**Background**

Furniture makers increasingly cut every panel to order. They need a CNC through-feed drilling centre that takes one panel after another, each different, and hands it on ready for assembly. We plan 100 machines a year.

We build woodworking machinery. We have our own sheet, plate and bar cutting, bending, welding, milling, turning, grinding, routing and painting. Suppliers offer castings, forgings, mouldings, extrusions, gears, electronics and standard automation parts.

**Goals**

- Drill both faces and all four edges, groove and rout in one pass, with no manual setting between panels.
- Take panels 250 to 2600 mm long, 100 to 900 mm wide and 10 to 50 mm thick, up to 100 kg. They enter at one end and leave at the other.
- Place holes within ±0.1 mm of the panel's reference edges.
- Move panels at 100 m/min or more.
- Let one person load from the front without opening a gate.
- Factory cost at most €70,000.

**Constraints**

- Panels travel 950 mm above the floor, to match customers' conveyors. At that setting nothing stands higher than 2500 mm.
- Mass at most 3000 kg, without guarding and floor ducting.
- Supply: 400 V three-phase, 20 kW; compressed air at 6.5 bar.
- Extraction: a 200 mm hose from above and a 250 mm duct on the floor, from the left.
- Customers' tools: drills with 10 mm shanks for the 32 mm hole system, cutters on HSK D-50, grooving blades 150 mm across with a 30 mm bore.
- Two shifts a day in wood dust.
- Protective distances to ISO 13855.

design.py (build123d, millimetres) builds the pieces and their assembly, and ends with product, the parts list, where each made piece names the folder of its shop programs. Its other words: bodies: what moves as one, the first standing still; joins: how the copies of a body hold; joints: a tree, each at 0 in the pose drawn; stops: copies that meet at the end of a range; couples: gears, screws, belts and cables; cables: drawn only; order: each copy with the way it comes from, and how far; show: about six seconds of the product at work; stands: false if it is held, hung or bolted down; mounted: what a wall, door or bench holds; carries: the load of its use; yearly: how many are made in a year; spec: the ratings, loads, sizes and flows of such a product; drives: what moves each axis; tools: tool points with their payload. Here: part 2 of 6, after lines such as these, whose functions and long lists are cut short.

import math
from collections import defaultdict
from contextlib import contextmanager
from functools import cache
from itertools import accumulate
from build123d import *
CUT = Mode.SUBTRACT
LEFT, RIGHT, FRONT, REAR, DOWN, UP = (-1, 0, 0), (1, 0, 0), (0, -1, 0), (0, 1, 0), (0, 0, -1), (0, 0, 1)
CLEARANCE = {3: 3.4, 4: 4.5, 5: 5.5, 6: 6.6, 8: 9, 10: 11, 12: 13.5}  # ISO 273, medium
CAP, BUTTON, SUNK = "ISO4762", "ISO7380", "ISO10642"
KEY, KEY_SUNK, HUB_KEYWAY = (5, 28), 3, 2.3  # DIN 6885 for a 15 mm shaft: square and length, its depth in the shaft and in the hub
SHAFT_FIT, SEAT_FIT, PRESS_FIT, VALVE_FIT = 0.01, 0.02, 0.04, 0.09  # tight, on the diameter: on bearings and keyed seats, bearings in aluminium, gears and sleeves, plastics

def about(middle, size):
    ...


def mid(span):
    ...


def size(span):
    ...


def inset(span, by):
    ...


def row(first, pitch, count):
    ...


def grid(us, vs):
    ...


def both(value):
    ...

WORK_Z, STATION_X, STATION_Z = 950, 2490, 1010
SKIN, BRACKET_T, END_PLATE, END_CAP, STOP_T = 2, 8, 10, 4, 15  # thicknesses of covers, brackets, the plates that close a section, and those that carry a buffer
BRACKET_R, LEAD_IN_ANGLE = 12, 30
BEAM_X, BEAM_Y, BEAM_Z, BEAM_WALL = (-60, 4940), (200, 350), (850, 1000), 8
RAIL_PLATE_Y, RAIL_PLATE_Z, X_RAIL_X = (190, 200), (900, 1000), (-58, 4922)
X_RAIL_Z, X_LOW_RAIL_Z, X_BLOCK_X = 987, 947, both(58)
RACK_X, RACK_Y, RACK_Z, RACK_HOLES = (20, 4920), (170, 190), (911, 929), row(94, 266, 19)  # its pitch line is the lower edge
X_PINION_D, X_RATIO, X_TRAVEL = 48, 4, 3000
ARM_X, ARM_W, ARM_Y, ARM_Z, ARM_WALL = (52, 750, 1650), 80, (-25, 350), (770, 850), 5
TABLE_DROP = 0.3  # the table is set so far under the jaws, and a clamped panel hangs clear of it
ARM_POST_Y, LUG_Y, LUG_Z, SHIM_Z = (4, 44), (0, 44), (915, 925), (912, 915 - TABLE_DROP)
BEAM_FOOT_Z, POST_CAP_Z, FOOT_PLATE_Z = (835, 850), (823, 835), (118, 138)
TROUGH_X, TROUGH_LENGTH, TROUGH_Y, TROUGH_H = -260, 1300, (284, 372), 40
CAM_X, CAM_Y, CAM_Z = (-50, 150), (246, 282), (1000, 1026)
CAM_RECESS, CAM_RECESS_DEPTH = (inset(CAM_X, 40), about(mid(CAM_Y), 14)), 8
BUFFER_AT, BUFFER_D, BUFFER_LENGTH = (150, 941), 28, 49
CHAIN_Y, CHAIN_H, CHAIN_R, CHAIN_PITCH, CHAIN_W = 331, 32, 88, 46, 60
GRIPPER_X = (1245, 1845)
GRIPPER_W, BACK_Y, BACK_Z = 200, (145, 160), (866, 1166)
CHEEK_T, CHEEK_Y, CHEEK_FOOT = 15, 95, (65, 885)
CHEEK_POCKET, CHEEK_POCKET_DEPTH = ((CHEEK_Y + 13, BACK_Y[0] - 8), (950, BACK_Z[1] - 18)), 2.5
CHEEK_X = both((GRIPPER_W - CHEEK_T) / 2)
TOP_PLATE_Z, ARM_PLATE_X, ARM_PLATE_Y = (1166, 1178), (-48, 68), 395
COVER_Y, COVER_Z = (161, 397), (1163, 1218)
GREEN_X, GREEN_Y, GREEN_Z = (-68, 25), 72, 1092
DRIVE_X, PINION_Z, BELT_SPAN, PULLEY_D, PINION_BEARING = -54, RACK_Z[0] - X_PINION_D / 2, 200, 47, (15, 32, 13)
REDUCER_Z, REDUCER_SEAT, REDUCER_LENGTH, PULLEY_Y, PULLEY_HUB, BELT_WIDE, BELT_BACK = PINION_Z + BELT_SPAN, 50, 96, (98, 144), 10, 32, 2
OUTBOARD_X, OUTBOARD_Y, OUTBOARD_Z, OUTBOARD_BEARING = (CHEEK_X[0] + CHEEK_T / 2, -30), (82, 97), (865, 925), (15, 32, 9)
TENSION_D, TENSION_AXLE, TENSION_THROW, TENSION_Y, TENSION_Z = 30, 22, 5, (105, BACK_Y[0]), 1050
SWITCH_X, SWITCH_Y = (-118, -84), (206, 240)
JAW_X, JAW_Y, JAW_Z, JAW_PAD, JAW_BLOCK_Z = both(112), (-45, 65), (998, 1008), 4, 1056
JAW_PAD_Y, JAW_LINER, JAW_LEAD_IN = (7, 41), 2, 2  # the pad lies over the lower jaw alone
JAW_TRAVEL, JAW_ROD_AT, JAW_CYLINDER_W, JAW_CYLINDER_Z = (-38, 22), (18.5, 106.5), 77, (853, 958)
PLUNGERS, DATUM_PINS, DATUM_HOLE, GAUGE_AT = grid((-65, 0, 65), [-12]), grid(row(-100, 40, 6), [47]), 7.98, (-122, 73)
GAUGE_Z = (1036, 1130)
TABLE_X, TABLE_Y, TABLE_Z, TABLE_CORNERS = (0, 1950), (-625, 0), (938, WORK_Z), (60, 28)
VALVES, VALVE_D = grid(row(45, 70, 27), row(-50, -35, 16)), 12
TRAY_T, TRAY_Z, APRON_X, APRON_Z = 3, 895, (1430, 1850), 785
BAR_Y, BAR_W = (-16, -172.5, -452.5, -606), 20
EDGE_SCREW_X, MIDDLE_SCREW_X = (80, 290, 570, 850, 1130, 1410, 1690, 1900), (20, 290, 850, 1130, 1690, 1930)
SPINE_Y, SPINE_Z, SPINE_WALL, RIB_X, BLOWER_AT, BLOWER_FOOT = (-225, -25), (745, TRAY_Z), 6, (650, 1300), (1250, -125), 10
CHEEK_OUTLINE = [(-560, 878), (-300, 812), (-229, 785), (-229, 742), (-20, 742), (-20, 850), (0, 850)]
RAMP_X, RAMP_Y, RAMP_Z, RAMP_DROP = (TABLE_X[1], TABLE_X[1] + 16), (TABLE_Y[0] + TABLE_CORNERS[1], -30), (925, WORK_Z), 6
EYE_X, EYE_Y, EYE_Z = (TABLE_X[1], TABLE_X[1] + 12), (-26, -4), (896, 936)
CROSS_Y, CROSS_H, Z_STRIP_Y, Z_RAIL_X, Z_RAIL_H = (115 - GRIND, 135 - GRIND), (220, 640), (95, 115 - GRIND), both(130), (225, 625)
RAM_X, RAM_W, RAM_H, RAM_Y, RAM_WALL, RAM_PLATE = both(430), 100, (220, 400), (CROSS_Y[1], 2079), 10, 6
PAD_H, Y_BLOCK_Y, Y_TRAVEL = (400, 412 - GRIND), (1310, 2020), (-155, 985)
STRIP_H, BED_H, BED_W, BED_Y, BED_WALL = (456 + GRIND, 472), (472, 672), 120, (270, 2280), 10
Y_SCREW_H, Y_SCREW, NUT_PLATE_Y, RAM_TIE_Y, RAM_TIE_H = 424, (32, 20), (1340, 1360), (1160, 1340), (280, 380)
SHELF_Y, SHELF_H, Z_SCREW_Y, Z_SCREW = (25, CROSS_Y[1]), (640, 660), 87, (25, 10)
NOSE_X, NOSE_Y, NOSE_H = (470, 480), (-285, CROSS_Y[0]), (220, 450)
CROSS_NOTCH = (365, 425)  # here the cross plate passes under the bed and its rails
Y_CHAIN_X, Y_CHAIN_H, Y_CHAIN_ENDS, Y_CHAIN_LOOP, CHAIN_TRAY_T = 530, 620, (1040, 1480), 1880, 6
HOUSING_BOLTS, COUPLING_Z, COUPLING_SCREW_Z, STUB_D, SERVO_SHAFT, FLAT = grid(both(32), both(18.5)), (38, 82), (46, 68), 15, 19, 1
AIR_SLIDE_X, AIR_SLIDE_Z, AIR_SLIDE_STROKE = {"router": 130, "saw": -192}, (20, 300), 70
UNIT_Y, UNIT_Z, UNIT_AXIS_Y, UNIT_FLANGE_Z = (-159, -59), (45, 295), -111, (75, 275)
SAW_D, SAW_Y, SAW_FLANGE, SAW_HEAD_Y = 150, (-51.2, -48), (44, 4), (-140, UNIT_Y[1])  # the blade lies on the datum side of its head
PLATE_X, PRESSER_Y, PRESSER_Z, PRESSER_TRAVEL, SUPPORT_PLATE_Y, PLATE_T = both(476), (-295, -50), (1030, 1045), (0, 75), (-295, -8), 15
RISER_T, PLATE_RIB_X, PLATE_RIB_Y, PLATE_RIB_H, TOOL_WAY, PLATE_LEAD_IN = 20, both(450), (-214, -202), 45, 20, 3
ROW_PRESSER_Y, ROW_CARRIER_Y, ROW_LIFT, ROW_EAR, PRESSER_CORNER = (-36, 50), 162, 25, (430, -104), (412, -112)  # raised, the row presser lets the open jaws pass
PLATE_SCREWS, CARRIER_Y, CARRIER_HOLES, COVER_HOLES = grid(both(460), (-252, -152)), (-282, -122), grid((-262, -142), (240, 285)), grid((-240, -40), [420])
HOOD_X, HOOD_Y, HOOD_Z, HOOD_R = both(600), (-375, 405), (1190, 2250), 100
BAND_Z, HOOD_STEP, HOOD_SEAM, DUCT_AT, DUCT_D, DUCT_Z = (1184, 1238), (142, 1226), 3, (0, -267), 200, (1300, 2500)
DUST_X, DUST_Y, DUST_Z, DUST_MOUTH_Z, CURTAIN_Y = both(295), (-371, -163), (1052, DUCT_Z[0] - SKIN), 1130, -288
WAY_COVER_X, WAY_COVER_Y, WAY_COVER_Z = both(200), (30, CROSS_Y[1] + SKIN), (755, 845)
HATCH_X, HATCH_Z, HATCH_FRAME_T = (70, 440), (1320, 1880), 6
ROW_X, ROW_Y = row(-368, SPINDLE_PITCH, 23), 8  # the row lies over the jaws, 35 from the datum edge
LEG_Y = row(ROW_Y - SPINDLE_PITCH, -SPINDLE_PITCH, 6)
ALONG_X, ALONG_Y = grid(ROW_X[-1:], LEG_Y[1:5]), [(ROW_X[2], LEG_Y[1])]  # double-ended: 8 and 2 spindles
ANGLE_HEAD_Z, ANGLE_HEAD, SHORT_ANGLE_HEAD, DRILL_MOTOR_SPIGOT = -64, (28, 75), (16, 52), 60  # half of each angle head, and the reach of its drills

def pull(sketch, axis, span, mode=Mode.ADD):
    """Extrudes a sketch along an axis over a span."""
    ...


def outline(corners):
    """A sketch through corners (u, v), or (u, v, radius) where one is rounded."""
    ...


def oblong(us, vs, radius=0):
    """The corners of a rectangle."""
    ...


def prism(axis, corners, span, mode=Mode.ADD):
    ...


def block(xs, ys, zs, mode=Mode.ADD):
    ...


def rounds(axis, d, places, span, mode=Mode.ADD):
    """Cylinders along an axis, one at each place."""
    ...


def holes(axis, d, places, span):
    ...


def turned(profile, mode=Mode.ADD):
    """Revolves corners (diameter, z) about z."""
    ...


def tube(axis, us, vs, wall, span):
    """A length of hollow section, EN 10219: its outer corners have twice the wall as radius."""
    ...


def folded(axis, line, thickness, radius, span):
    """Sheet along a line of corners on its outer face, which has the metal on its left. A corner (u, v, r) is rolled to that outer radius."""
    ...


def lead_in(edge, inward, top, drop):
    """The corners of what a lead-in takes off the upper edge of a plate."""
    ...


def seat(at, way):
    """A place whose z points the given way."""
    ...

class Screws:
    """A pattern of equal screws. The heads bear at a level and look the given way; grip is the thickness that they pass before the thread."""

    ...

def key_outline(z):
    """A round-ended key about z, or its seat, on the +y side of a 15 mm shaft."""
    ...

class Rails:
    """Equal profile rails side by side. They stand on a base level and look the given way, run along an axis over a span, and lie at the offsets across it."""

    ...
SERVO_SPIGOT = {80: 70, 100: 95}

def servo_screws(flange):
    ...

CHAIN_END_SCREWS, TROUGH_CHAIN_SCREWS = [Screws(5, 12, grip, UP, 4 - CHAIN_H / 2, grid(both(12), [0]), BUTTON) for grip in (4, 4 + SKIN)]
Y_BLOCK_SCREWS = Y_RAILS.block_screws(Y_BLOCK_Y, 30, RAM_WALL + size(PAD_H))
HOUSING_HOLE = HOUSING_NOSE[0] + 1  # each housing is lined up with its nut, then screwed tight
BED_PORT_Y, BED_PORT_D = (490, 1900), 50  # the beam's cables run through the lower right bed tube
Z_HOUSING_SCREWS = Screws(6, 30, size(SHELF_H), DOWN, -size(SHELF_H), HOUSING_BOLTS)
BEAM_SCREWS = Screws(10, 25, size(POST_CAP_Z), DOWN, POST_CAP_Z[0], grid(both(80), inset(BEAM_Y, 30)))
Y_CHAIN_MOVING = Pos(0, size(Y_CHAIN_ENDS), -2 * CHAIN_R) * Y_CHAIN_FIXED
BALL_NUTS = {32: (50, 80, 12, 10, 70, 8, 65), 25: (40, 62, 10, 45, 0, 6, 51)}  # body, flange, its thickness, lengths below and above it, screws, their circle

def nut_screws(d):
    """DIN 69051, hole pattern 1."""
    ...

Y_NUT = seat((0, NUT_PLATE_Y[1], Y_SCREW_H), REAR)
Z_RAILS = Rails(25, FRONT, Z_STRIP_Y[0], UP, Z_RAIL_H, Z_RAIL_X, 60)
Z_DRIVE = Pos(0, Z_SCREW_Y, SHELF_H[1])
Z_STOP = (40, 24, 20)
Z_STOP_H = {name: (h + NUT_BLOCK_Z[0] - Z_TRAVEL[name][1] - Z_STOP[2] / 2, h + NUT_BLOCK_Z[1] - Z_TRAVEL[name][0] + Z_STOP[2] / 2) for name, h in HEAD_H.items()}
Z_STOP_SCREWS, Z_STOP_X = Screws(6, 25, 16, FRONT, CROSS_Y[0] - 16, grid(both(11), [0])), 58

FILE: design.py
CHAIN_LUG_SCREWS, RAM_CABLE_PORT = Screws(6, 16, BRACKET_T, RIGHT, RAM_X[1] + RAM_W / 2 + BRACKET_T, grid([Y_CHAIN_ENDS[1]], (336, 368))), (1400, mid(RAM_H))
RISER_SCREWS = [Screws(8, 20, 11, (-side, 0, 0), side * (NOSE_X[0] - 11), CARRIER_HOLES) for side in both(1)]
CYLINDER_SCREWS = [Screws(8, 45, 36, (-side, 0, 0), side * (NOSE_X[0] - 36), CARRIER_HOLES) for side in both(1)]
ROW_CARRIER = Pos(0, ROW_CARRIER_Y, 0)
WAY_COVER_SCREWS = Screws(5, 10, SKIN, REAR, WAY_COVER_Y[1], grid(both(80), [240]), BUTTON)
COVER_SCREWS = [Screws(8, 20, size(NOSE_X), (-side, 0, 0), side * NOSE_X[0], COVER_HOLES) for side in both(1)]


@cache
def make_ram_tube():
    with BuildPart() as ram:
        tube("y", both(RAM_W / 2), RAM_H, RAM_WALL, RAM_Y)
        places = [(x - RAM_X[0], y) for x, y in Y_BLOCK_SCREWS.places if x < 0]
        holes("z", CLEARANCE[8], places, (RAM_H[1] - RAM_WALL, RAM_H[1]))
        holes("z", 16, places, (RAM_H[0], RAM_H[0] + RAM_WALL))  # for the screws and their key
        holes("x", BED_PORT_D, [RAM_CABLE_PORT], (0, RAM_W))
        CHAIN_LUG_SCREWS.thread(RAM_WALL, Pos(RAM_X[1], 0, 0))
    return ram.part


@cache
def make_ram_cap():
    with BuildPart() as cap:
        prism("y", oblong(both(RAM_W / 2 - 2), inset(RAM_H, 2), 2 * RAM_WALL - 2), (RAM_Y[1], RAM_Y[1] + RAM_PLATE))
    return cap.part


@cache
def make_ram_pad():
    """The four of a ram are ground to one plane after welding."""
    with BuildPart() as pad:
        block(both(32), both(50), PAD_H)
        Y_BLOCK_SCREWS.clearance(origin=Pos(RAM_X[0], Y_BLOCK_Y[0], 0))
    return pad.part


@cache
def make_ram_tie():
    with BuildPart() as tie:
        tube("x", RAM_TIE_Y, RAM_TIE_H, RAM_PLATE, inset(RAM_X, RAM_W / 2))
    return tie.part


@cache
def make_nut_plate():
    with BuildPart() as plate:
        prism("y", oblong(both(85), (RAM_TIE_H[0] + 14, BED_H[0] - 6), 6), NUT_PLATE_Y)
        holes("y", BALL_NUTS[32][0] + 0.5, [(0, Y_SCREW_H)], NUT_PLATE_Y)
        nut_screws(32).thread(size(NUT_PLATE_Y), Y_NUT.inverse())
    return plate.part


@cache
def make_cross_plate():
    with BuildPart() as plate:
        half = [(NOSE_X[1], CROSS_H[0]), (NOSE_X[1], CROSS_NOTCH[1]), (*CROSS_NOTCH, 10), (CROSS_NOTCH[0], 500), (180, CROSS_H[1])]
        prism("y", half + [(-x, *rest) for x, *rest in half[::-1]], CROSS_Y)
        for side in both(1):
            prism("y", oblong(sorted((side * 200, side * 320)), (270, 470), 30), CROSS_Y, CUT)
        holes("y", BED_PORT_D, [(RAM_X[1], mid(RAM_H))], CROSS_Y)  # cables leave the ram here
        WAY_COVER_SCREWS.thread()
        for name, side in (("upper", 1), ("lower", -1)):
            for h in Z_STOP_H[name]:
                Z_STOP_SCREWS.thread(size(CROSS_Y), Pos(-side * Z_STOP_X, 0, -h))
    return plate.part


@cache
def make_z_strip():
    """The two of a ram are ground to one plane after welding, square to its pads."""
    with BuildPart() as strip:
        block(both(20), Z_STRIP_Y, Z_RAIL_H)
        Z_RAILS.screws.thread(size(Z_STRIP_Y), Pos(Z_RAIL_X[0], 0, 0))
    return strip.part


@cache
def make_shelf():
    with BuildPart() as shelf:
        prism("z", oblong(both(100), SHELF_Y, 6), SHELF_H)
        holes("z", HOUSING_HOLE, [(0, Z_SCREW_Y)], SHELF_H)
        Z_HOUSING_SCREWS.clearance(origin=Z_DRIVE.inverse())
    return shelf.part


@cache
def make_nose_cheek():
    with BuildPart() as cheek:
        prism("x", [(NOSE_Y[0], NOSE_H[0], 10), (NOSE_Y[1], NOSE_H[0]), (NOSE_Y[1], CROSS_NOTCH[1]), (NOSE_Y[1] - 60, NOSE_H[1], 20), (NOSE_Y[0], NOSE_H[1], 20)], NOSE_X)
        for place in (Pos(), ROW_CARRIER):
            RISER_SCREWS[1].thread(size(NOSE_X), place.inverse())
        COVER_SCREWS[1].clearance()
    return cheek.part


@cache
def make_chain_lug():
    h = Y_CHAIN_H - 2 * CHAIN_R + CHAIN_H / 2
    with BuildPart() as lug:
        folded("y", [(RAM_X[1] + RAM_W / 2, RAM_H[1] - 78), (RAM_X[1] + RAM_W / 2, h + BRACKET_T), (Y_CHAIN_X + 34, h + BRACKET_T)][::-1], BRACKET_T, BRACKET_R, about(Y_CHAIN_ENDS[1], 50))
        CHAIN_END_SCREWS.thread(BRACKET_T, Y_CHAIN_MOVING.inverse())
        CHAIN_LUG_SCREWS.clearance()
    return lug.part


@cache
def make_z_stop():
    with BuildPart() as buffer:
        block(both(Z_STOP[0] / 2), (CROSS_Y[0] - Z_STOP[1], CROSS_Y[0]), both(Z_STOP[2] / 2))
        Z_STOP_SCREWS.clearance(8)
    return buffer.part


def lock_thread(male, z0, z1):
    return [{"male": male, "d": 20, "pitch": 1, "from": [0, 0, z0], "to": [0, 0, z1]}]


# ---------------------------------------------------------------- X beam

X_RAIL = Rails(20, FRONT, RAIL_PLATE_Y[0], RIGHT, X_RAIL_X, [X_RAIL_Z], 60)  # each X rail is two matched lengths that butt, drawn as one
X_LOW_RAIL = Rails(15, FRONT, RAIL_PLATE_Y[0], RIGHT, X_RAIL_X, [X_LOW_RAIL_Z], 240)
RACK_SCREWS = Screws(6, 20, 13, FRONT, RACK_Y[1] - 13, grid(RACK_HOLES, [RACK_Z[1] - 8]))
TROUGH_SCREWS = Screws(5, 10, SKIN, UP, BEAM_Z[1] + SKIN, grid(row(TROUGH_X + 325, 650, 8), [TROUGH_Y[0] + 12]), BUTTON)
CAM_SCREWS = Screws(6, 25, 19, UP, CAM_Z[0] + 19, grid(inset(CAM_X, 15), [mid(CAM_Y)]))
FAR_END = Pos(sum(BEAM_X) + sum(SWITCH_X) - sum(CAM_X), 0, 0)  # as far before the end of the travel as the near cam
STOP_SCREWS = [Screws(8, 25, STOP_T, way, STOP_T * way[0], grid((225, 310), [BUFFER_AT[1]])) for way in (LEFT, RIGHT)]
CHAIN_Z, CHAIN_FIXED_X, CHAIN_MOVING_X, CHAIN_LOOP_X = BEAM_Z[1] + SKIN + CHAIN_H / 2, (1550, 3300), (-28, 48), (410, 3440)
CHAIN_FIXED = [Pos(x, CHAIN_Y, CHAIN_Z) * Rot(0, 0, turn) for x, turn in zip(CHAIN_FIXED_X, (0, 180))]
CHAIN_MOVING = [Pos(x, CHAIN_Y, CHAIN_Z + 2 * CHAIN_R) * Rot(0, 0, turn) for x, turn in zip(CHAIN_MOVING_X, (0, 180))]
TROUGHS = [Pos(x, 0, 0) for x in row(TROUGH_X, TROUGH_LENGTH, 4)]
LUG_SCREWS, ON_TABLE = Screws(10, 25, size(LUG_Z) + size(SHIM_Z), UP, LUG_Z[1] - TABLE_DROP, grid(row(-28, 28, 3), [mid(ARM_POST_Y)])), Pos(0, 0, -TABLE_DROP)

# Each gripper's finger meets a shock absorber in a lane of its own, at the inner end of the travel
X_ENDS = inset(BEAM_X, BUFFER_LENGTH + GRIPPER_W / 2)
X_RANGES = [(end - x, end - x + side * X_TRAVEL) for end, x, side in zip(X_ENDS, GRIPPER_X, (1, -1))]  # outer and inner end
FINGER_X, FINGER_Y, FINGER_BAR, FINGER_Z = 48, (250, 272), (40, 16), (1028, TOP_PLATE_Z[0])
ABSORBER_D, ABSORBER_BODY, ABSORBER_STROKE, ABSORBER_Z = 16, 90, 40, 1034
DOG_X, DOG_T, DOG_FOOT_Z, DOG_TOP = (-56, 20), 15, (BEAM_Z[1], 1016), 1044
DOGS = [Pos(end + side * (X_TRAVEL + FINGER_BAR[0] / 2 + ABSORBER_STROKE + ABSORBER_BODY) + FINGER_X, y, 0) * Rot(0, 0, 90 - 90 * side) for end, y, side in zip(X_ENDS, FINGER_Y, (1, -1))]
DOG_SCREWS = Screws(6, 25, size(DOG_FOOT_Z), UP, DOG_FOOT_Z[1], grid((-44, -16), [0]))


@cache
def make_beam_tube():
    with BuildPart() as beam:
        tube("x", BEAM_Y, BEAM_Z, BEAM_WALL, (BEAM_X[0] + END_PLATE, BEAM_X[1] - END_PLATE))
        TROUGH_SCREWS.thread(BEAM_WALL)
        CAM_SCREWS.thread(BEAM_WALL)
        CAM_SCREWS.thread(BEAM_WALL, FAR_END.inverse())
        for chain, dog in zip(CHAIN_FIXED, DOGS):
            TROUGH_CHAIN_SCREWS.thread(BEAM_WALL, chain.inverse())
            DOG_SCREWS.thread(BEAM_WALL, dog.inverse())
    return beam.part


@cache
def make_beam_end():
    with BuildPart() as end:
        prism("x", oblong(BEAM_Y, BEAM_Z, 2 * BEAM_WALL), (0, END_PLATE))
        STOP_SCREWS[0].thread(END_PLATE)
    return end.part


@cache
def make_rail_plate():
    """The seat of rails and rack, ground over its whole length after welding."""
    with BuildPart() as plate:
        block(BEAM_X, RAIL_PLATE_Y, RAIL_PLATE_Z)
        for screws in (X_RAIL.screws, X_LOW_RAIL.screws, RACK_SCREWS):
            screws.thread(size(RAIL_PLATE_Y))
    return plate.part


@cache
def make_beam_foot():
    with BuildPart() as foot:
        prism("z", oblong(both(98), inset(BEAM_Y, 10), 6), BEAM_FOOT_Z)
        BEAM_SCREWS.thread(size(BEAM_FOOT_Z))
    return foot.part


@cache
def make_beam_leg():
    with BuildPart() as leg:
        tube("z", both(50), about(mid(BEAM_Y), 100), ARM_WALL, (FOOT_PLATE_Z[1], BEAM_Z[0]))
    return leg.part


@cache
def make_table_arm():
    with BuildPart() as arm:
        tube("y", both(ARM_W / 2), ARM_Z, ARM_WALL, ARM_Y)
    return arm.part


@cache
def make_arm_post():
    with BuildPart() as post:
        block(both(ARM_W / 2), ARM_POST_Y, (ARM_Z[1], SHIM_Z[0]))
        LUG_SCREWS.thread()
    return post.part


@cache
def make_shim():
    """Peeled until the table lies level, just under the jaws"""
    with BuildPart() as shim:
        block(both(ARM_W / 2), ARM_POST_Y, SHIM_Z)
        LUG_SCREWS.clearance()
    return shim.part


@cache
def make_rack():
    """Lengths of 1 m that butt tooth to tooth, drawn as one bar down to its pitch line. Its holes let it be set into mesh"""
    with BuildPart() as rack:
        block(RACK_X, RACK_Y, RACK_Z)
        RACK_SCREWS.clearance(7)
    return rack.part


@cache
def make_trough():
    with BuildPart() as trough:
        folded("x", [(TROUGH_Y[0], BEAM_Z[1] + TROUGH_H), (TROUGH_Y[0], BEAM_Z[1]), (TROUGH_Y[1], BEAM_Z[1]), (TROUGH_Y[1], BEAM_Z[1] + TROUGH_H)], SKIN, 2, (0, TROUGH_LENGTH - 1))
        TROUGH_SCREWS.clearance(origin=TROUGHS[0])
        for lying, place in zip(TROUGHS[1:], CHAIN_FIXED):
            TROUGH_CHAIN_SCREWS.clearance(origin=place.inverse() * lying)
        prism("z", oblong(about(STATION_X - TROUGHS[2].position.X, 160), (BEAM_Y[1] - 14, TROUGH_Y[1] - 8), 8), about(BEAM_Z[1], 8), CUT)  # cables come up here
    return trough.part


@cache
def make_cam_rail():
    """A gripper's switch senses its side, 6 mm away, over the last 160 mm of the travel; there the controller heeds it and creeps."""
    with BuildPart() as cam:
        block(CAM_X, CAM_Y, CAM_Z)
        prism("z", oblong(*CAM_RECESS, 6), (CAM_Z[1] - CAM_RECESS_DEPTH, CAM_Z[1]), CUT)
        CAM_SCREWS.clearance(7)
    return cam.part


@cache
def make_stop_dog():
    (toe, heel), (sole, foot) = DOG_X, DOG_FOOT_Z
    with BuildPart() as dog:
        prism("y", [(toe, sole), (heel, sole), (heel, DOG_TOP, 4), (0, DOG_TOP), (0, foot, 4), (toe, foot)], both(DOG_T / 2))
        holes("x", 8, [(0, ABSORBER_Z)], (0, heel))
        DOG_SCREWS.clearance()
    return dog.part


@cache
def make_shock_absorber():
    """Its rod is drawn out, and as one with the body"""
    tip = ABSORBER_BODY + ABSORBER_STROKE
    with BuildPart() as absorber:
        turned([(0, -12), (8, -12), (8, 0), (ABSORBER_D, 0), (ABSORBER_D, ABSORBER_BODY), (8, ABSORBER_BODY), (8, tip), (0, tip)])
    return absorber.part


@cache
def make_stop_bar():
    with BuildPart() as bar:
        block((-STOP_T, 0), (BUFFER_AT[0] - 18, 330), about(BUFFER_AT[1], 36))
        holes("x", 8, [BUFFER_AT], (-STOP_T, 0))
        STOP_SCREWS[0].clearance()
    return bar.part


# ---------------------------------------------------------------- Grippers

X_BLOCK_SCREWS, X_LOW_BLOCK_SCREWS = X_RAIL.block_screws(X_BLOCK_X, 16, 9.5), X_LOW_RAIL.block_screws(X_BLOCK_X, 16, 10.5)
CHEEK_SCREWS = Screws(6, 20, 8.5, REAR, BACK_Y[0] + 8.5, grid(CHEEK_X, (905, 1028, 1145)))
TOP_PLATE_SCREWS = Screws(6, 16, 5.5, UP, TOP_PLATE_Z[0] + 5.5, grid(CHEEK_X, (112, 132)))
JAW_RAILS = Rails(15, FRONT, CHEEK_Y, UP, (978, BACK_Z[1] - 8), CHEEK_X, 60)
JAW_BLOCK_SCREWS = JAW_RAILS.block_screws([JAW_BLOCK_Z], 16, 10, long=True)
LOWER_JAW_SCREWS = Screws(6, 25, 12, FRONT, CHEEK_FOOT[0] - 12, grid(CHEEK_X, (895, 922)))
JAW_SCREWS = Screws(6, 16, 10, UP, JAW_Z[1] + 10, grid((-80, 0, 80), [44]), SUNK)
ROD_SCREW = Screws(10, 25, size(JAW_Z), UP, JAW_Z[1], [JAW_ROD_AT])
JAW_CYLINDER_SCREWS = Screws(6, 16, 8.5, REAR, BACK_Y[0] + 8.5, grid(about(JAW_ROD_AT[0], 56), (878, 915)))
REDUCER, X_MOTOR = seat((DRIVE_X, BACK_Y[1], REDUCER_Z), REAR), Pos(0, 0, REDUCER_LENGTH) * Rot(0, 0, 180)
REDUCER_SCREWS = Screws(6, 20, 8.5, DOWN, -8.5, grid(both(24), both(24)))
PINION, PINION_SEAT = seat((DRIVE_X, BACK_Y[1], PINION_Z), REAR), PINION_BEARING[1] - SEAT_FIT
OUTBOARD_SEAT, OUTBOARD_SCREWS = OUTBOARD_BEARING[1] - SEAT_FIT, Screws(6, 25, CHEEK_T, LEFT, -GRIPPER_W / 2, grid([mid(OUTBOARD_Y)], (898, 918)), SUNK)
TENSION_X = DRIVE_X + PULLEY_D / 2 + BELT_BACK + TENSION_D / 2
TENSION_SCREW = Screws(6, 50, size(TENSION_Y), FRONT, TENSION_Y[0], [(TENSION_X - TENSION_THROW, TENSION_Z)])
SWITCH_SCREWS = Screws(4, 16, 10.5, FRONT, BACK_Y[1] - 10.5, grid((-76, -60), [1028]))
GREEN_SCREWS = Screws(5, 10, SKIN, UP, TOP_PLATE_Z[1] + SKIN, grid(inset(GREEN_X, 20), [112]), BUTTON)
CARRIAGE_COVER_SCREWS = [Screws(5, 10, SKIN, (side, 0, 0), x + side * SKIN, grid((228, 380), [mid(TOP_PLATE_Z)]), BUTTON) for side, x in zip(both(1), ARM_PLATE_X)]
GAUGE_SCREWS = Screws(4, 12, 6, LEFT, -GRIPPER_W / 2 - 6, grid([CHEEK_Y + 5.5], (1078, 1118)))
FINGER_SCREWS = [Screws(8, 25, size(TOP_PLATE_Z), UP, TOP_PLATE_Z[1], grid(about(FINGER_X, 24), [y])) for y in FINGER_Y]
SENSOR_BOX_X, SENSOR_BOX_Y, SENSOR_BOX_Z, BUMPER_AT, HOSE_AT, WIRE_PORT = (18, 88), (BACK_Y[1], 188), (1030, 1090), (106, 912), (96, 945), (45, 1130)
HOSE_PORT_D, LEAD_PORT_D = 16, 22.4
SENSOR_BOX_SCREWS = Screws(4, 16, 10.5, FRONT, BACK_Y[1] - 10.5, grid(inset(SENSOR_BOX_X, 14), [mid(SENSOR_BOX_Z)]))


@cache
def make_gripper_back():
    with BuildPart() as back:
        block(both(GRIPPER_W / 2), BACK_Y, BACK_Z)
        holes("y", REDUCER_SEAT, [(DRIVE_X, REDUCER_Z)], BACK_Y)
        holes("y", PINION_BEARING[1] - 6, [(DRIVE_X, PINION_Z)], BACK_Y)
        holes("y", PINION_SEAT, [(DRIVE_X, PINION_Z)], (BACK_Y[1] - PINION_BEARING[2], BACK_Y[1]))
        holes("y", LEAD_PORT_D, [WIRE_PORT], BACK_Y)
        for screws in (X_BLOCK_SCREWS, X_LOW_BLOCK_SCREWS, CHEEK_SCREWS, JAW_CYLINDER_SCREWS, SWITCH_SCREWS, SENSOR_BOX_SCREWS):
            screws.clearance(size(BACK_Y) - screws.grip)
        REDUCER_SCREWS.clearance(6.5, REDUCER.inverse())
        TENSION_SCREW.thread(size(BACK_Y))
    return back.part


@cache
def make_gripper_cheek():
    origin = Pos(CHEEK_X[0], 0, 0)
    with BuildPart() as cheek:
        prism("x", [(BACK_Y[0], CHEEK_FOOT[1]), CHEEK_FOOT, (CHEEK_FOOT[0], 945), (CHEEK_Y, 975), (CHEEK_Y, BACK_Z[1]), (BACK_Y[0], BACK_Z[1])], both(CHEEK_T / 2))
        for side in both(1):
            prism("x", oblong(*CHEEK_POCKET, 6), sorted((side * (CHEEK_T / 2 - CHEEK_POCKET_DEPTH), side * CHEEK_T / 2)), CUT)
        for screws in (CHEEK_SCREWS, TOP_PLATE_SCREWS, JAW_RAILS.screws, LOWER_JAW_SCREWS):
            screws.thread(origin=origin)
        GAUGE_SCREWS.thread(CHEEK_T, origin)
        holes("x", 8, [BUMPER_AT], both(CHEEK_T))
        holes("x", HOSE_PORT_D, [HOSE_AT], both(CHEEK_T))
        OUTBOARD_SCREWS.clearance(origin=origin)
    return cheek.part


@cache
def make_outboard_block():
    """Carries the pinion's second bearing, beyond the pulley. It is screwed tight once the shaft has lined it up"""
    with BuildPart() as holder:
        prism("y", oblong(OUTBOARD_X, OUTBOARD_Z, 3), OUTBOARD_Y)
        holes("y", OUTBOARD_BEARING[1] - 6, [(DRIVE_X, PINION_Z)], OUTBOARD_Y)
        holes("y", OUTBOARD_SEAT, [(DRIVE_X, PINION_Z)], (OUTBOARD_Y[1] - OUTBOARD_BEARING[2], OUTBOARD_Y[1]))
        OUTBOARD_SCREWS.thread()
    return holder.part


@cache
def make_gripper_top():
    half = GRIPPER_W / 2
    with BuildPart() as top:
        prism("z", [(-half, CHEEK_Y), (half, CHEEK_Y), (half, BACK_Y[1]), (ARM_PLATE_X[1], BACK_Y[1]), (ARM_PLATE_X[1], ARM_PLATE_Y), (ARM_PLATE_X[0], ARM_PLATE_Y), (ARM_PLATE_X[0], BACK_Y[1]), (-half, BACK_Y[1])], TOP_PLATE_Z)
        prism("z", oblong(inset(ARM_PLATE_X, 22), (180, 236), 12), TOP_PLATE_Z, CUT)  # cables go down here
        TOP_PLATE_SCREWS.clearance(6.5)
        GREEN_SCREWS.thread(size(TOP_PLATE_Z))
        for screws, finger, place in zip(CARRIAGE_COVER_SCREWS, FINGER_SCREWS, CHAIN_MOVING):
            screws.thread()
            finger.clearance()
            CHAIN_END_SCREWS.thread(size(TOP_PLATE_Z), place.inverse())
    return top.part


@cache
def make_stop_finger():
    with BuildPart() as finger:
        block(both(FINGER_BAR[0] / 2), both(FINGER_BAR[1] / 2), FINGER_Z)
        FINGER_SCREWS[0].thread(origin=Pos(FINGER_X, FINGER_Y[0], 0))
    return finger.part


@cache
def make_sensor_box():
    with BuildPart() as box:
        prism("y", oblong(SENSOR_BOX_X, SENSOR_BOX_Z, 4), SENSOR_BOX_Y)
        rounds("z", 12, grid(row(SENSOR_BOX_X[0] + 11, 16, 4), [mid(SENSOR_BOX_Y)]), (SENSOR_BOX_Z[1], SENSOR_BOX_Z[1] + 10))  # keyed M12 sockets
        SENSOR_BOX_SCREWS.thread()
    return box.part


@cache
def make_carriage_cover(side):
    """The chain enters on that side."""
    xs, top = inset(ARM_PLATE_X, -SKIN), COVER_Z[1]
    wall = (xs[0], ARM_PLATE_X[0]) if side < 0 else (ARM_PLATE_X[1], xs[1])
    with BuildPart() as cover:
        folded("y", [(xs[1], COVER_Z[0]), (xs[1], top), (xs[0], top), (xs[0], COVER_Z[0])], SKIN, 2, inset(COVER_Y, 5))
        folded("x", [(COVER_Y[1], COVER_Z[0]), (COVER_Y[1], top), (COVER_Y[0], top), (COVER_Y[0], TOP_PLATE_Z[1] + 1)], SKIN, 2, inset(xs, 5))
        for ys in (about(CHAIN_Y, CHAIN_W + 6), (176, 206)):
            block(wall, ys, (COVER_Z[0], top - 6), CUT)
        for screws in CARRIAGE_COVER_SCREWS:
            screws.clearance()
    return cover.part


@cache
def make_cylinder_guard():
    top = TOP_PLATE_Z[1] + SKIN
    with BuildPart() as guard:
        folded("x", [(125, top), (GREEN_Y, top, 8), (GREEN_Y, GREEN_Z)], SKIN, 2, GREEN_X)
        holes("y", 9, grid(inset(GREEN_X, 20), [top - 20]), (GREEN_Y, GREEN_Y + SKIN))
        GREEN_SCREWS.clearance()
    return guard.part


def angle_section(corner, legs, wall):
    """The corners of an angle whose legs have the given lengths and directions."""
    (u, v), (du, dv) = corner, [math.copysign(wall, leg) for leg in legs]
    return [(u, v), (u + legs[0], v), (u + legs[0], v + dv), (u + du, v + dv), (u + du, v + legs[1]), (u, v + legs[1])]


JAW_ANGLE, LOWER_JAW_ANGLE = ((JAW_Y[1], JAW_Z[1]), (-50, 80), 10), ((CHEEK_FOOT[0], WORK_Z), (-62, -65), 12)
LOWER_JAW_NOSE = LOWER_JAW_ANGLE[0][0] + LOWER_JAW_ANGLE[1][0]


@cache
def make_jaw_angle():
    with BuildPart() as angle:
        prism("x", angle_section(*JAW_ANGLE), JAW_X)
        JAW_BLOCK_SCREWS.clearance()
        JAW_SCREWS.clearance()
    return angle.part


@cache
def make_upper_jaw():
    (x, y), ear = JAW_ROD_AT, GAUGE_AT[0] - 9
    with BuildPart() as jaw:
        prism("z", [(JAW_X[0], JAW_Y[0], 4), (JAW_X[1], JAW_Y[0], 4), (JAW_X[1], JAW_Y[1]), (x + 24, JAW_Y[1], 6), (x + 24, y + 18, 12), (x - 24, y + 18, 12), (x - 24, JAW_Y[1], 6),
                    (JAW_X[0], JAW_Y[1], 3), (JAW_X[0], GAUGE_AT[1] + 9, 3), (ear, GAUGE_AT[1] + 9, 3), (ear, JAW_Y[1] - 15, 3), (JAW_X[0], JAW_Y[1] - 15, 6)], JAW_Z)
        holes("z", 12, PLUNGERS, JAW_Z)
        holes("z", 5, [GAUGE_AT], JAW_Z)
        JAW_SCREWS.thread(size(JAW_Z))
        ROD_SCREW.clearance()
    return jaw.part


@cache
def make_jaw_pad():
    with BuildPart() as pad:
        block(JAW_X, JAW_PAD_Y, (JAW_Z[0] - JAW_PAD, JAW_Z[0]))
    return pad.part


@cache
def make_jaw_liner():
    """Keeps the jaw's nose from marking a panel that is pushed in. It stays clear of one that is clamped."""
    zs = JAW_Z[0] - JAW_LINER, JAW_Z[0]
    with BuildPart() as liner:
        prism("z", oblong(JAW_X, (JAW_Y[0], JAW_PAD_Y[0] - 1), 4), zs)
        holes("z", 14, PLUNGERS, zs)
    return liner.part


@cache
def make_lower_jaw():
    with BuildPart() as jaw:
        prism("x", angle_section(*LOWER_JAW_ANGLE), JAW_X)
        prism("x", lead_in(LOWER_JAW_NOSE, 1, WORK_Z, JAW_LEAD_IN), JAW_X, CUT)
        holes("z", DATUM_HOLE, DATUM_PINS, (WORK_Z - LOWER_JAW_ANGLE[2], WORK_Z))
        LOWER_JAW_SCREWS.clearance()
    return jaw.part


@cache
def make_datum_pin():
    with BuildPart() as pin:
        turned([(0, 0), (7, 0), (8, 1), (8, 15.5), (7, 16), (0, 16)])
    return pin.part


@cache
def make_plunger():
    """Its sprung pin, which pushes the panel off the pad when the jaw opens, is left off"""
    with BuildPart() as plunger:
        turned([(0, -size(JAW_Z)), (12, -size(JAW_Z)), (12, 0), (18, 0), (18, 19), (16, 20), (0, 20)])
    return plunger.part


@cache
def make_jaw_cylinder():
    x, y = JAW_ROD_AT
    with BuildPart() as cylinder:
        prism("z", oblong(about(x, JAW_CYLINDER_W), about(y, JAW_CYLINDER_W), 4), JAW_CYLINDER_Z)
        holes("z", 20.1, [JAW_ROD_AT], (JAW_CYLINDER_Z[0] + 8, JAW_CYLINDER_Z[1]))
        JAW_CYLINDER_SCREWS.thread()
    return cylinder.part


@cache
def make_jaw_rod():
    with BuildPart() as rod:
        rounds("z", 20, [JAW_ROD_AT], (JAW_CYLINDER_Z[0] + 8 - JAW_TRAVEL[0], JAW_Z[0]))
        ROD_SCREW.thread()
    return rod.part


@cache
def make_gauge():
    x, y = GAUGE_AT
    with BuildPart() as gauge:
        block(about(x, 17), about(y, 22), GAUGE_Z)
        block((x - 8, x + 8), (y, CHEEK_Y), (1085, 1112))
        block((x - 8, -GRIPPER_W / 2), (CHEEK_Y - 2, CHEEK_Y + 11), (1085, 1112))
        block((-GRIPPER_W / 2 - 6, -GRIPPER_W / 2), (CHEEK_Y, CHEEK_Y + 11), (1060, 1136))
        holes("z", 5.1, [GAUGE_AT], (GAUGE_Z[0], GAUGE_Z[1] - 4))
        GAUGE_SCREWS.clearance()
    return gauge.part


@cache
def make_gauge_rod():
    with BuildPart() as rod:
        turned([(0, -8), (5, -8), (5, 0), (9, 0), (9, 4), (5, 4), (5, 90), (0, 90)])
    return rod.part


@cache
def make_limit_switch():
    with BuildPart() as switch:
        block((SWITCH_X[1], -52), (BACK_Y[1], SWITCH_Y[1]), (1012, 1044))
        block(SWITCH_X, SWITCH_Y, (1004, 1040))
        SWITCH_SCREWS.thread()
    return switch.part


@cache
def make_switch_cap():
    with BuildPart() as cap:
        rounds("x", 24, [(mid(SWITCH_Y), 1022)], (SWITCH_X[0] - 8, SWITCH_X[0]))
    return cap.part


@cache
def make_reducer_case():
    with BuildPart() as case:
        prism("z", oblong(both(35), both(35), 6), (0, 20))
        rounds("z", 70, [(0, 0)], (20, REDUCER_LENGTH - 25))
        prism("z", oblong(both(40), both(40), 5), (REDUCER_LENGTH - 25, REDUCER_LENGTH))
        rounds("z", REDUCER_SEAT - 0.04, [(0, 0)], (-5, 0))
        holes("z", 15.1, [(0, 0)], (-5, 30))
        holes("z", 30.2, [(0, 0)], (30, REDUCER_LENGTH))
        holes("z", SERVO_SPIGOT[80], [(0, 0)], (REDUCER_LENGTH - 4, REDUCER_LENGTH))
        REDUCER_SCREWS.thread()
        servo_screws(80).thread(origin=X_MOTOR.inverse())
    return case.part


@cache
def make_reducer_output():
    with BuildPart() as shaft:
        turned([(0, PULLEY_Z[0]), (14, PULLEY_Z[0]), (15, PULLEY_Z[0] + 0.5), (15, 30.1), (30, 30.1), (30, 50), (0, 50)])
        pull(*key_outline(KEY_Z), CUT)
    return shaft.part


@cache
def make_reducer_input():
    """Its slit hub and clamp screw grip the motor's shaft, which is a press fit here"""
    with BuildPart() as hub:
        turned([(0, 50.5), (30, 50.5), (30, REDUCER_LENGTH - 6), (SERVO_SHAFT - PRESS_FIT, REDUCER_LENGTH - 6), (SERVO_SHAFT - PRESS_FIT, REDUCER_LENGTH - 35), (0, REDUCER_LENGTH - 35)])
    return hub.part


@cache
def make_pinion():
    """Its teeth are drawn as their pitch circle"""
    end, teeth, d = OUTBOARD_Y[1] - OUTBOARD_BEARING[2] - BACK_Y[1], [y - BACK_Y[1] for y in RACK_Y], PINION_BEARING[0] + SHAFT_FIT
    with BuildPart() as pinion:
        turned([(0, end), (d - 1, end), (d, end + 0.5), (d, 0), (19, 0), (19, teeth[0]), (X_PINION_D - 0.2, teeth[0]), (X_PINION_D - 0.2, teeth[1] - 2), (0, teeth[1] - 2)])
        pull(*key_outline(KEY_Z), CUT)
    return pinion.part


PULLEY_Z = [y - BACK_Y[1] for y in PULLEY_Y]
PULLEY_SCREW_Z, TRACK_Z = PULLEY_Z[0] + PULLEY_HUB / 2, (PULLEY_Z[0] + PULLEY_HUB, PULLEY_Z[1] - 1)
KEY_Z = mid(TRACK_Z)

@cache
def make_pulley():
    """A key carries the torque, and the set screw keeps it in place. Its teeth and the belt's are left off"""
    with BuildPart() as pulley:
        turned([(15.03, PULLEY_Z[0]), (34, PULLEY_Z[0]), (34, TRACK_Z[0]), (PULLEY_D, TRACK_Z[0]), (PULLEY_D, TRACK_Z[1]), (PULLEY_D + 6, TRACK_Z[1]), (PULLEY_D + 6, PULLEY_Z[1]), (15.03, PULLEY_Z[1])])
        block(both(KEY[0] / 2 + 0.01), (0, 7.5 + HUB_KEYWAY), PULLEY_Z, CUT)
        holes("y", 6, [(0, PULLEY_SCREW_Z)], (-17, 0))
    return pulley.part


@cache
def make_tension_axle():
    """An eccentric: turned on its screw, it pushes the roller up to 10 mm into the belt's back. The belt is drawn straight"""
    with BuildPart() as axle:
        rounds("y", TENSION_AXLE, [(TENSION_X, TENSION_Z)], TENSION_Y)
        TENSION_SCREW.clearance()
    return axle.part


@cache
def make_tension_roller():
    """Its rim keeps the belt against those of the pulleys."""
    at, front = [(TENSION_X, TENSION_Z)], TENSION_Y[0] + 1
    with BuildPart() as roller:
        rounds("y", TENSION_D, at, (front, PULLEY_Y[1] - 1))
        rounds("y", TENSION_D + 5, at, (front, PULLEY_Y[0] + PULLEY_HUB))
        holes("y", TENSION_AXLE + 0.1, at, TENSION_Y)
    return roller.part


@cache
def make_belt(span, d, thick, wide):
    """An endless belt round two wheels, the first at the origin and the second along +x."""
    with BuildPart() as belt:
        with BuildSketch():
            with Locations((span / 2, 0)):
                SlotCenterToCenter(span, d + 2 * thick)
                SlotCenterToCenter(span, d, mode=CUT)
        extrude(amount=wide / 2, both=True)
    return belt.part


# ---------------------------------------------------------------- Air table

TABLE_SCREWS = Screws(8, 25, size(TABLE_Z), UP, WORK_Z, grid(EDGE_SCREW_X, BAR_Y[::3]) + grid(MIDDLE_SCREW_X, BAR_Y[1:3]), SUNK)
BLOWER_SCREWS = Screws(6, 16, BLOWER_FOOT, DOWN, SPINE_Z[0] - BLOWER_FOOT, grid(about(BLOWER_AT[0] + 110, 220), about(BLOWER_AT[1], 150)))
FLOOR_Z, TRAY_X = (TRAY_Z, TRAY_Z + TRAY_T), inset(TABLE_X, TRAY_T)
RAMP_SCREWS = Screws(4, 20, size(RAMP_X), RIGHT, RAMP_X[1], grid(row(-540, 245, 3), [RAMP_Z[0] + 7]), BUTTON)
EYE_SCREWS = Screws(3, 16, size(EYE_X), RIGHT, EYE_X[1], grid([mid(EYE_Y)], inset(EYE_Z, 10)))


def table_outline(less):
    (x0, x1), (y0, y1) = inset(TABLE_X, less), inset(TABLE_Y, less)
    return [(x0, y1), (x0, y0, TABLE_CORNERS[0] - less), (x1, y0, TABLE_CORNERS[1] - less), (x1, y1)]


@cache
def make_table_top():
    """It is screwed down on a bead of sealant, which runs round the tray's rim and each screw and isn't drawn"""
    with BuildPart() as top:  # its edge is left square, as the router doesn't take its length
        pull(Face(outline(table_outline(0)).wire(), [Pos(*at) * Wire.make_circle(VALVE_D / 2) for at in VALVES]), "z", TABLE_Z)
        TABLE_SCREWS.clearance()
    return top.part


@cache
def make_air_valve():
    """A sprung ball that the panel presses open. The barbs on its shank bite into the top; they are drawn as one tight seat"""
    with BuildPart() as valve:
        turned([(0, -size(TABLE_Z)), (VALVE_D + VALVE_FIT, -size(TABLE_Z)), (VALVE_D + VALVE_FIT, 0), (5, 0), (0, 0.8)])
    return valve.part


@cache
def make_tray_rim():
    (x0, x1), (y0, y1), top = TABLE_X, TABLE_Y, TABLE_Z[0]
    with BuildPart() as rim:
        folded("z", [(x0, y1), (x0, y0, TABLE_CORNERS[0]), (x1, y0, TABLE_CORNERS[1]), (x1, y0 + 65)], TRAY_T, 3, (TRAY_Z, top))
        prism("x", [(y0 + TABLE_CORNERS[0] + 4, TRAY_Z)] + CHEEK_OUTLINE + [(y1, TRAY_Z)], (x0, x0 + TRAY_T))
        prism("y", [(APRON_X[0] - 10, TRAY_Z), (APRON_X[0], APRON_Z), (APRON_X[1], APRON_Z), (APRON_X[1] + 10, TRAY_Z)], (y0, y0 + TRAY_T))
    return rim.part


@cache
def make_tray_end():
    with BuildPart() as end:
        prism("x", [(TABLE_Y[0] + 65, TABLE_Z[0])] + CHEEK_OUTLINE + [(TABLE_Y[1], TABLE_Z[0])], (TRAY_X[1], TABLE_X[1]))
        for screws in (RAMP_SCREWS, EYE_SCREWS):
            screws.thread(TRAY_T)
    return end.part


RAMP_SECTION = [(RAMP_X[0], RAMP_Z[0]), (RAMP_X[1], RAMP_Z[0]), (RAMP_X[1], RAMP_Z[1] - RAMP_DROP), (RAMP_X[0], RAMP_Z[1])]


@cache
def make_table_ramp():
    """Lifts a sagging panel that comes back from the station"""
    with BuildPart() as ramp:
        prism("y", RAMP_SECTION, RAMP_Y)
        RAMP_SCREWS.clearance()
    return ramp.part


@cache
def make_edge_sensor():
    """Looks up at the panel as the grippers carry it past. Its leading edge latches their encoders, and is the zero of X"""
    with BuildPart() as sensor:
        prism("x", oblong(EYE_Y, EYE_Z, 2), EYE_X)
        holes("z", 7, [(mid(EYE_X), mid(EYE_Y))], (EYE_Z[1] - 1, EYE_Z[1]))  # lens
        EYE_SCREWS.clearance()
    return sensor.part


@cache
def make_tray_floor():
    with BuildPart() as floor:
        folded("x", [(TABLE_Y[1] - 60, TRAY_Z), (TABLE_Y[1], TRAY_Z), (TABLE_Y[1], TABLE_Z[0])], TRAY_T, 3, TRAY_X)
        prism("z", [(TRAY_X[0], -30)] + table_outline(TRAY_T)[1:3] + [(TRAY_X[1], -30)], FLOOR_Z)
        holes("z", 70, SPINE_PORTS, FLOOR_Z)
    return floor.part


SPINE_PORTS = grid((400, 1000, 1830), [-100])


@cache
def make_spine():
    """Carries the tray, and leads the blower's air to it"""
    with BuildPart() as spine:
        tube("x", SPINE_Y, SPINE_Z, SPINE_WALL, TRAY_X)
        holes("z", 50, SPINE_PORTS, (mid(SPINE_Z), SPINE_Z[1]))
        holes("z", 50, [BLOWER_AT], (SPINE_Z[0], mid(SPINE_Z)))
        BLOWER_SCREWS.thread(SPINE_WALL)
    return spine.part


@cache
def make_tray_rib():
    with BuildPart() as rib:
        prism("x", [(TABLE_Y[0] + 30, TRAY_Z), (TABLE_Y[0] + 30, TRAY_Z - 8), (SPINE_Y[0], 790), (SPINE_Y[0], TRAY_Z)], both(TRAY_T / 2))
    return rib.part


FRONT_BAR_X, MIDDLE_BAR_X, END_BAR_X = (62, 1918), (6, 1720), about(MIDDLE_SCREW_X[-1], 28)


@cache
def make_table_bar(span, y):
    """Holds the top off the tray's floor"""
    with BuildPart() as bar:
        block(span, both(BAR_W / 2), (FLOOR_Z[1], TABLE_Z[0]))
        TABLE_SCREWS.thread(origin=Pos(0, y, 0))
    return bar.part


@cache
def make_rear_bar():
    """Backs the tray's rear wall, where the lugs pull on it"""
    with BuildPart() as bar:
        block(inset(TRAY_X, 3), (TABLE_Y[1] - TRAY_T - 25, TABLE_Y[1] - TRAY_T), (TABLE_Z[0] - 35, TABLE_Z[0]))
        TABLE_SCREWS.thread()
    return bar.part


@cache
def make_table_lug():
    with BuildPart() as lug:
        prism("z", [(-48, LUG_Y[0]), (48, LUG_Y[0]), (48, LUG_Y[1], 6), (-48, LUG_Y[1], 6)], LUG_Z)
        LUG_SCREWS.clearance(origin=ON_TABLE)
    return lug.part


BLOWER_Z = SPINE_Z[0] - 160


@cache
def make_blower():
    """Side channel blower with its inlet filter, hung by its feet. Its relief valve holds the tray at 15 mbar, which floats the payload and lets an 8 mm panel open the valves"""
    x, y = BLOWER_AT
    with BuildPart() as blower:
        block((x - 45, x + 235), about(y, 176), (SPINE_Z[0] - BLOWER_FOOT, SPINE_Z[0]))
        rounds("z", 84, [BLOWER_AT], (BLOWER_Z + 100, SPINE_Z[0] - BLOWER_FOOT))
        block((x + 60, x + 180), about(y, 90), (BLOWER_Z + 60, SPINE_Z[0] - BLOWER_FOOT))
        rounds("x", 270, [(y, BLOWER_Z)], (x - 50, x - 12))
        rounds("x", 220, [(y, BLOWER_Z)], (x - 12, x + 45))
        rounds("x", 140, [(y, BLOWER_Z)], (x - 130, x + 260))
        holes("z", 70, [BLOWER_AT], (BLOWER_Z + 112, SPINE_Z[0]))
        holes("x", 24.1, [(y, BLOWER_Z)], (x - 40, x + 260))
        BLOWER_SCREWS.clearance()
    return blower.part


@cache
def make_blower_rotor():
    with BuildPart() as rotor:
        rounds("x", 24, [(BLOWER_AT[1], BLOWER_Z)], (BLOWER_AT[0] - 39, BLOWER_AT[0] + 255))
    return rotor.part


# ---------------------------------------------------------------- Presser, support plate, hood and lower cover, about the station's middle in x

def tool_windows(side, zs):
    """The ways of the tools through presser and support plate, and room for those of the head opposite. The lower head is the upper one turned over, so side is -1 for it."""
    def mirrored(corners):
        return [(side * x, y, 4) for x, y in corners]

    left, right, lobe, saw, router = ROW_X[0], ROW_X[-1], ALONG_Y[0][0], AIR_SLIDE_X["saw"], AIR_SLIDE_X["router"]
    units, leg, blade = (LEG_Y[4] - 20, ROW_Y), (LEG_Y[-1] - TOOL_WAY / 2, ROW_Y), inset(SAW_Y, -12)
    for xs, ys in ((about(left, TOOL_WAY), leg), (about(-left, TOOL_WAY), leg), ((left - 20, lobe + 20), units), (about(right, 2 * ANGLE_HEAD[1] + 12), units),
                   (about(saw, SAW_D + 10), blade), (about(saw, 70), (SAW_HEAD_Y[0] - 8, blade[1]))):
        prism("z", mirrored(oblong(xs, ys)), zs, CUT)
    holes("z", 84, [(side * router, UNIT_AXIS_Y)], zs)
    holes("z", 24, [(-side * router, UNIT_AXIS_Y)], zs)


PRESSER_SCREWS = Screws(8, 25, PLATE_T, DOWN, PRESSER_Z[0], PLATE_SCREWS, SUNK)
SUPPORT_PLATE_SCREWS = Screws(8, 30, PLATE_T, UP, WORK_Z, PLATE_SCREWS, SUNK)
PLATE_RIB_SCREWS = Screws(6, 25, PLATE_T, UP, WORK_Z, grid(row(-400, 200, 5), [mid(PLATE_RIB_Y)]), SUNK)
LIP_SCREWS = Screws(5, 16, 6, FRONT, PRESSER_Y[0] - 6, grid(row(-300, 240, 4), [mid(PRESSER_Z)]), BUTTON)
CYLINDER_X, CYLINDER_Z, END_PLATE_Z = (NOSE_X[0] - 45, NOSE_X[0]), (1098, 1315), (PRESSER_Z[1], PRESSER_Z[1] + 14)
BRACKET_Y, BRACKET_Z = about(mid([y for y, _ in COVER_HOLES]), 260), (1385, 1465)
GUIDE_RODS = grid([mid(CYLINDER_X)], about(mid(CARRIER_Y), 76))
ROW_PRESSER = ROW_CARRIER * Pos(0, 0, ROW_LIFT)


@cache
def make_presser():
    """It ends short of the jaws, which pass behind it."""
    (x, y), (front, rear) = PRESSER_CORNER, PRESSER_Y
    half = [(PLATE_X[1], front, 12), (PLATE_X[1], y, 12), (x, y, 6), (x, rear)]
    with BuildPart() as presser:
        prism("z", half + [(-u, *rest) for u, *rest in half[::-1]], PRESSER_Z)
        tool_windows(1, PRESSER_Z)
        PRESSER_SCREWS.clearance()
        LIP_SCREWS.thread()
    return presser.part


@cache
def make_row_presser():
    """Holds the panel down along the drill row. It stays up while a gripper lies under it"""
    (x, y), (front, rear), zs = ROW_EAR, ROW_PRESSER_Y, [z + ROW_LIFT for z in PRESSER_Z]
    half = [(x, front, 6), (x, y, 6), (PLATE_X[1], y, 12), (PLATE_X[1], rear, 12)]
    with BuildPart() as presser:
        prism("z", half + [(-u, *rest) for u, *rest in half[::-1]], zs)
        holes("z", TOOL_WAY, grid(ROW_X + [-ROW_X[0]], [ROW_Y]), zs)
        for slot in (ROW_X[0], -ROW_X[0], ALONG_Y[0][0]):
            block(about(slot, TOOL_WAY), (front, ROW_Y), zs, CUT)
        PRESSER_SCREWS.clearance(origin=ROW_PRESSER.inverse())
    return presser.part


@cache
def make_presser_lip():
    with BuildPart() as lip:
        prism("y", [(-340, PRESSER_Z[0] + 1), (PLATE_X[1] - 12, PRESSER_Z[0] + 1), (PLATE_X[1] - 12, PRESSER_Z[0] + 45, 5), (-380, PRESSER_Z[0] + 45, 5)], (PRESSER_Y[0] - 6, PRESSER_Y[0]))
        LIP_SCREWS.clearance()
    return lip.part


@cache
def make_presser_cylinder():
    """A guided electric cylinder. The two of a presser run in step, so it stays level over a panel's end. It is drawn on the right, and turned round for the left."""
    with BuildPart() as cylinder:
        block(CYLINDER_X, CARRIER_Y, CYLINDER_Z)
        block((CYLINDER_X[1] - 3, CYLINDER_X[1]), inset(CARRIER_Y, 14), (CYLINDER_Z[0] + 10, CYLINDER_Z[0] + 70), CUT)
        holes("z", 20.1, GUIDE_RODS, (CYLINDER_Z[0], CYLINDER_Z[1] - 5))
        CYLINDER_SCREWS[1].clearance(9, Pos(0, 0, -STATION_Z))
    return cylinder.part


@cache
def make_presser_rods():
    with BuildPart() as rods:
        block((CYLINDER_X[0] + 5, PLATE_X[1] - 2), inset(CARRIER_Y, 14), END_PLATE_Z)
        rounds("z", 20, GUIDE_RODS, (END_PLATE_Z[1], CYLINDER_Z[1] - 8 - ROW_LIFT))
        PRESSER_SCREWS.thread()
    return rods.part


PRESSER_RODS_THREADS = [thread for thread in PRESSER_SCREWS.listed() if thread["from"][0] > 0]


@cache
def make_support_plate():
    with BuildPart() as plate:
        prism("z", oblong(PLATE_X, SUPPORT_PLATE_Y, 6), (WORK_Z - PLATE_T, WORK_Z))
        tool_windows(-1, (WORK_Z - PLATE_T, WORK_Z))
        for x, inward in zip(PLATE_X, (1, -1)):
            prism("y", lead_in(x, inward, WORK_Z, PLATE_LEAD_IN), SUPPORT_PLATE_Y, CUT)
        SUPPORT_PLATE_SCREWS.clearance()
        PLATE_RIB_SCREWS.clearance()
    return plate.part


@cache
def make_plate_rib():
    """Keeps the support plate flat under the presser"""
    with BuildPart() as rib:
        block(PLATE_RIB_X, PLATE_RIB_Y, (WORK_Z - PLATE_T - PLATE_RIB_H, WORK_Z - PLATE_T))
        PLATE_RIB_SCREWS.thread()
    return rib.part


@cache
def make_riser():
    """Its holes let the support plate be set level. It is drawn on the right, and turned round for the left"""
    with BuildPart() as riser:
        block((NOSE_X[0] - RISER_T, NOSE_X[0]), CARRIER_Y, (STATION_Z - 305, WORK_Z - PLATE_T))
        RISER_SCREWS[0].clearance(9, Rot(0, 180, 0) * Pos(0, 0, -STATION_Z))
        SUPPORT_PLATE_SCREWS.thread()
    return riser.part


HATCH_Y = HOOD_Y[0], HOOD_Y[0] + SKIN
HATCH_SCREWS = Screws(5, 8, SKIN, FRONT, HOOD_Y[0], grid(inset(HATCH_X, 13), about(mid(HATCH_Z), 460) + (mid(HATCH_Z),)), BUTTON)


def hood_screws(side):
    return Screws(6, 10, SKIN, (side, 0, 0), side * HOOD_X[1], grid(inset(BRACKET_Y, 30), [BRACKET_Z[1] - 20]), BUTTON)


def band_screw(side):
    return Screws(4, 8, SKIN, (side, 0, 0), side * (HOOD_X[1] + SKIN), [(HOOD_Y[0] + HOOD_R + 20, mid(BAND_Z))], BUTTON)


def hood_sheet(side, out, zs):
    """A side and half of the front, cut back where the grippers pass."""
    x, y = side * (HOOD_X[1] + out), HOOD_Y[0] - out
    folded("z", [(x, HOOD_Y[1]), (x, y, HOOD_R + out), (side * HOOD_SEAM / 2, y)][::-side], SKIN, 2, zs)
    prism("x", [(HOOD_STEP[0] - 8, zs[0]), (HOOD_STEP[0] + 8, HOOD_STEP[1], 15), (HOOD_Y[1], HOOD_STEP[1]), (HOOD_Y[1], zs[0])], about(x, 10), CUT)


@cache
def make_hood_wall(side):
    with BuildPart() as wall:
        hood_sheet(side, 0, HOOD_Z)
        hood_screws(side).clearance()
        band_screw(side).thread(SKIN)
        if side > 0:
            prism("y", oblong(HATCH_X, HATCH_Z, 20), HATCH_Y, CUT)
    return wall.part


@cache
def make_hatch_frame():
    ys = HATCH_Y[1], HATCH_Y[1] + HATCH_FRAME_T
    with BuildPart() as frame:
        prism("y", oblong(inset(HATCH_X, -12), inset(HATCH_Z, -12), 20), ys)
        prism("y", oblong(inset(HATCH_X, 24), inset(HATCH_Z, 24), 20), ys, CUT)
        HATCH_SCREWS.thread(HATCH_FRAME_T)
    return frame.part


@cache
def make_hatch():
    """Gives access to the upper head's router, valves and board with the hood in place"""
    with BuildPart() as hatch:
        prism("y", oblong(inset(HATCH_X, 1.5), inset(HATCH_Z, 1.5), 18.5), HATCH_Y)
        HATCH_SCREWS.clearance()
    return hatch.part


@cache
def make_hood_band(side):
    """A raised rubbing strip, bonded on."""
    with BuildPart() as band:
        hood_sheet(side, SKIN, BAND_Z)
        band_screw(side).clearance()
    return band.part


@cache
def make_hood_roof():
    (x0, x1), front, zs = inset(HOOD_X, SKIN), HOOD_Y[0] + SKIN, (HOOD_Z[1] - SKIN, HOOD_Z[1])
    with BuildPart() as roof:
        folded("x", [(HOOD_Y[1], 1860), (HOOD_Y[1], HOOD_Z[1]), (HOOD_Y[1] - 60, HOOD_Z[1])], SKIN, 2, (x0, x1))
        prism("z", [(x0, HOOD_Y[1] - 30), (x0, front, HOOD_R - SKIN), (x1, front, HOOD_R - SKIN), (x1, HOOD_Y[1] - 30)], zs)
        holes("z", DUCT_D + 0.2, [DUCT_AT], zs)
    return roof.part


@cache
def make_dust_duct():
    """Takes a 200 mm extraction hose"""
    with BuildPart() as duct:
        turned(oblong((DUCT_D - 2 * SKIN, DUCT_D), DUCT_Z))
    return duct.part


DUST_APRON = [(DUST_Y[0], DUST_Z[1]), (DUST_Y[0], 1200), (CURTAIN_Y, 1165), (CURTAIN_Y, 1140)]


@cache
def make_dust_hood():
    """Rear wall and sides of the upper nozzle. Its mouth lies just above the raised presser and looks at the tools, and draws 19 m/s"""
    (x0, x1), (front, rear) = DUST_X, DUST_Y
    with BuildPart() as hood:
        folded("z", [(x1, front), (x1, rear), (x0, rear), (x0, front)], SKIN, 2, DUST_Z)
        prism("x", [*DUST_APRON[1:3], (CURTAIN_Y, DUST_Z[0]), (front, DUST_Z[0])], DUST_X, CUT)
        block(DUST_X, (rear - 6, rear), (DUST_Z[0], DUST_MOUTH_Z), CUT)
    return hood.part
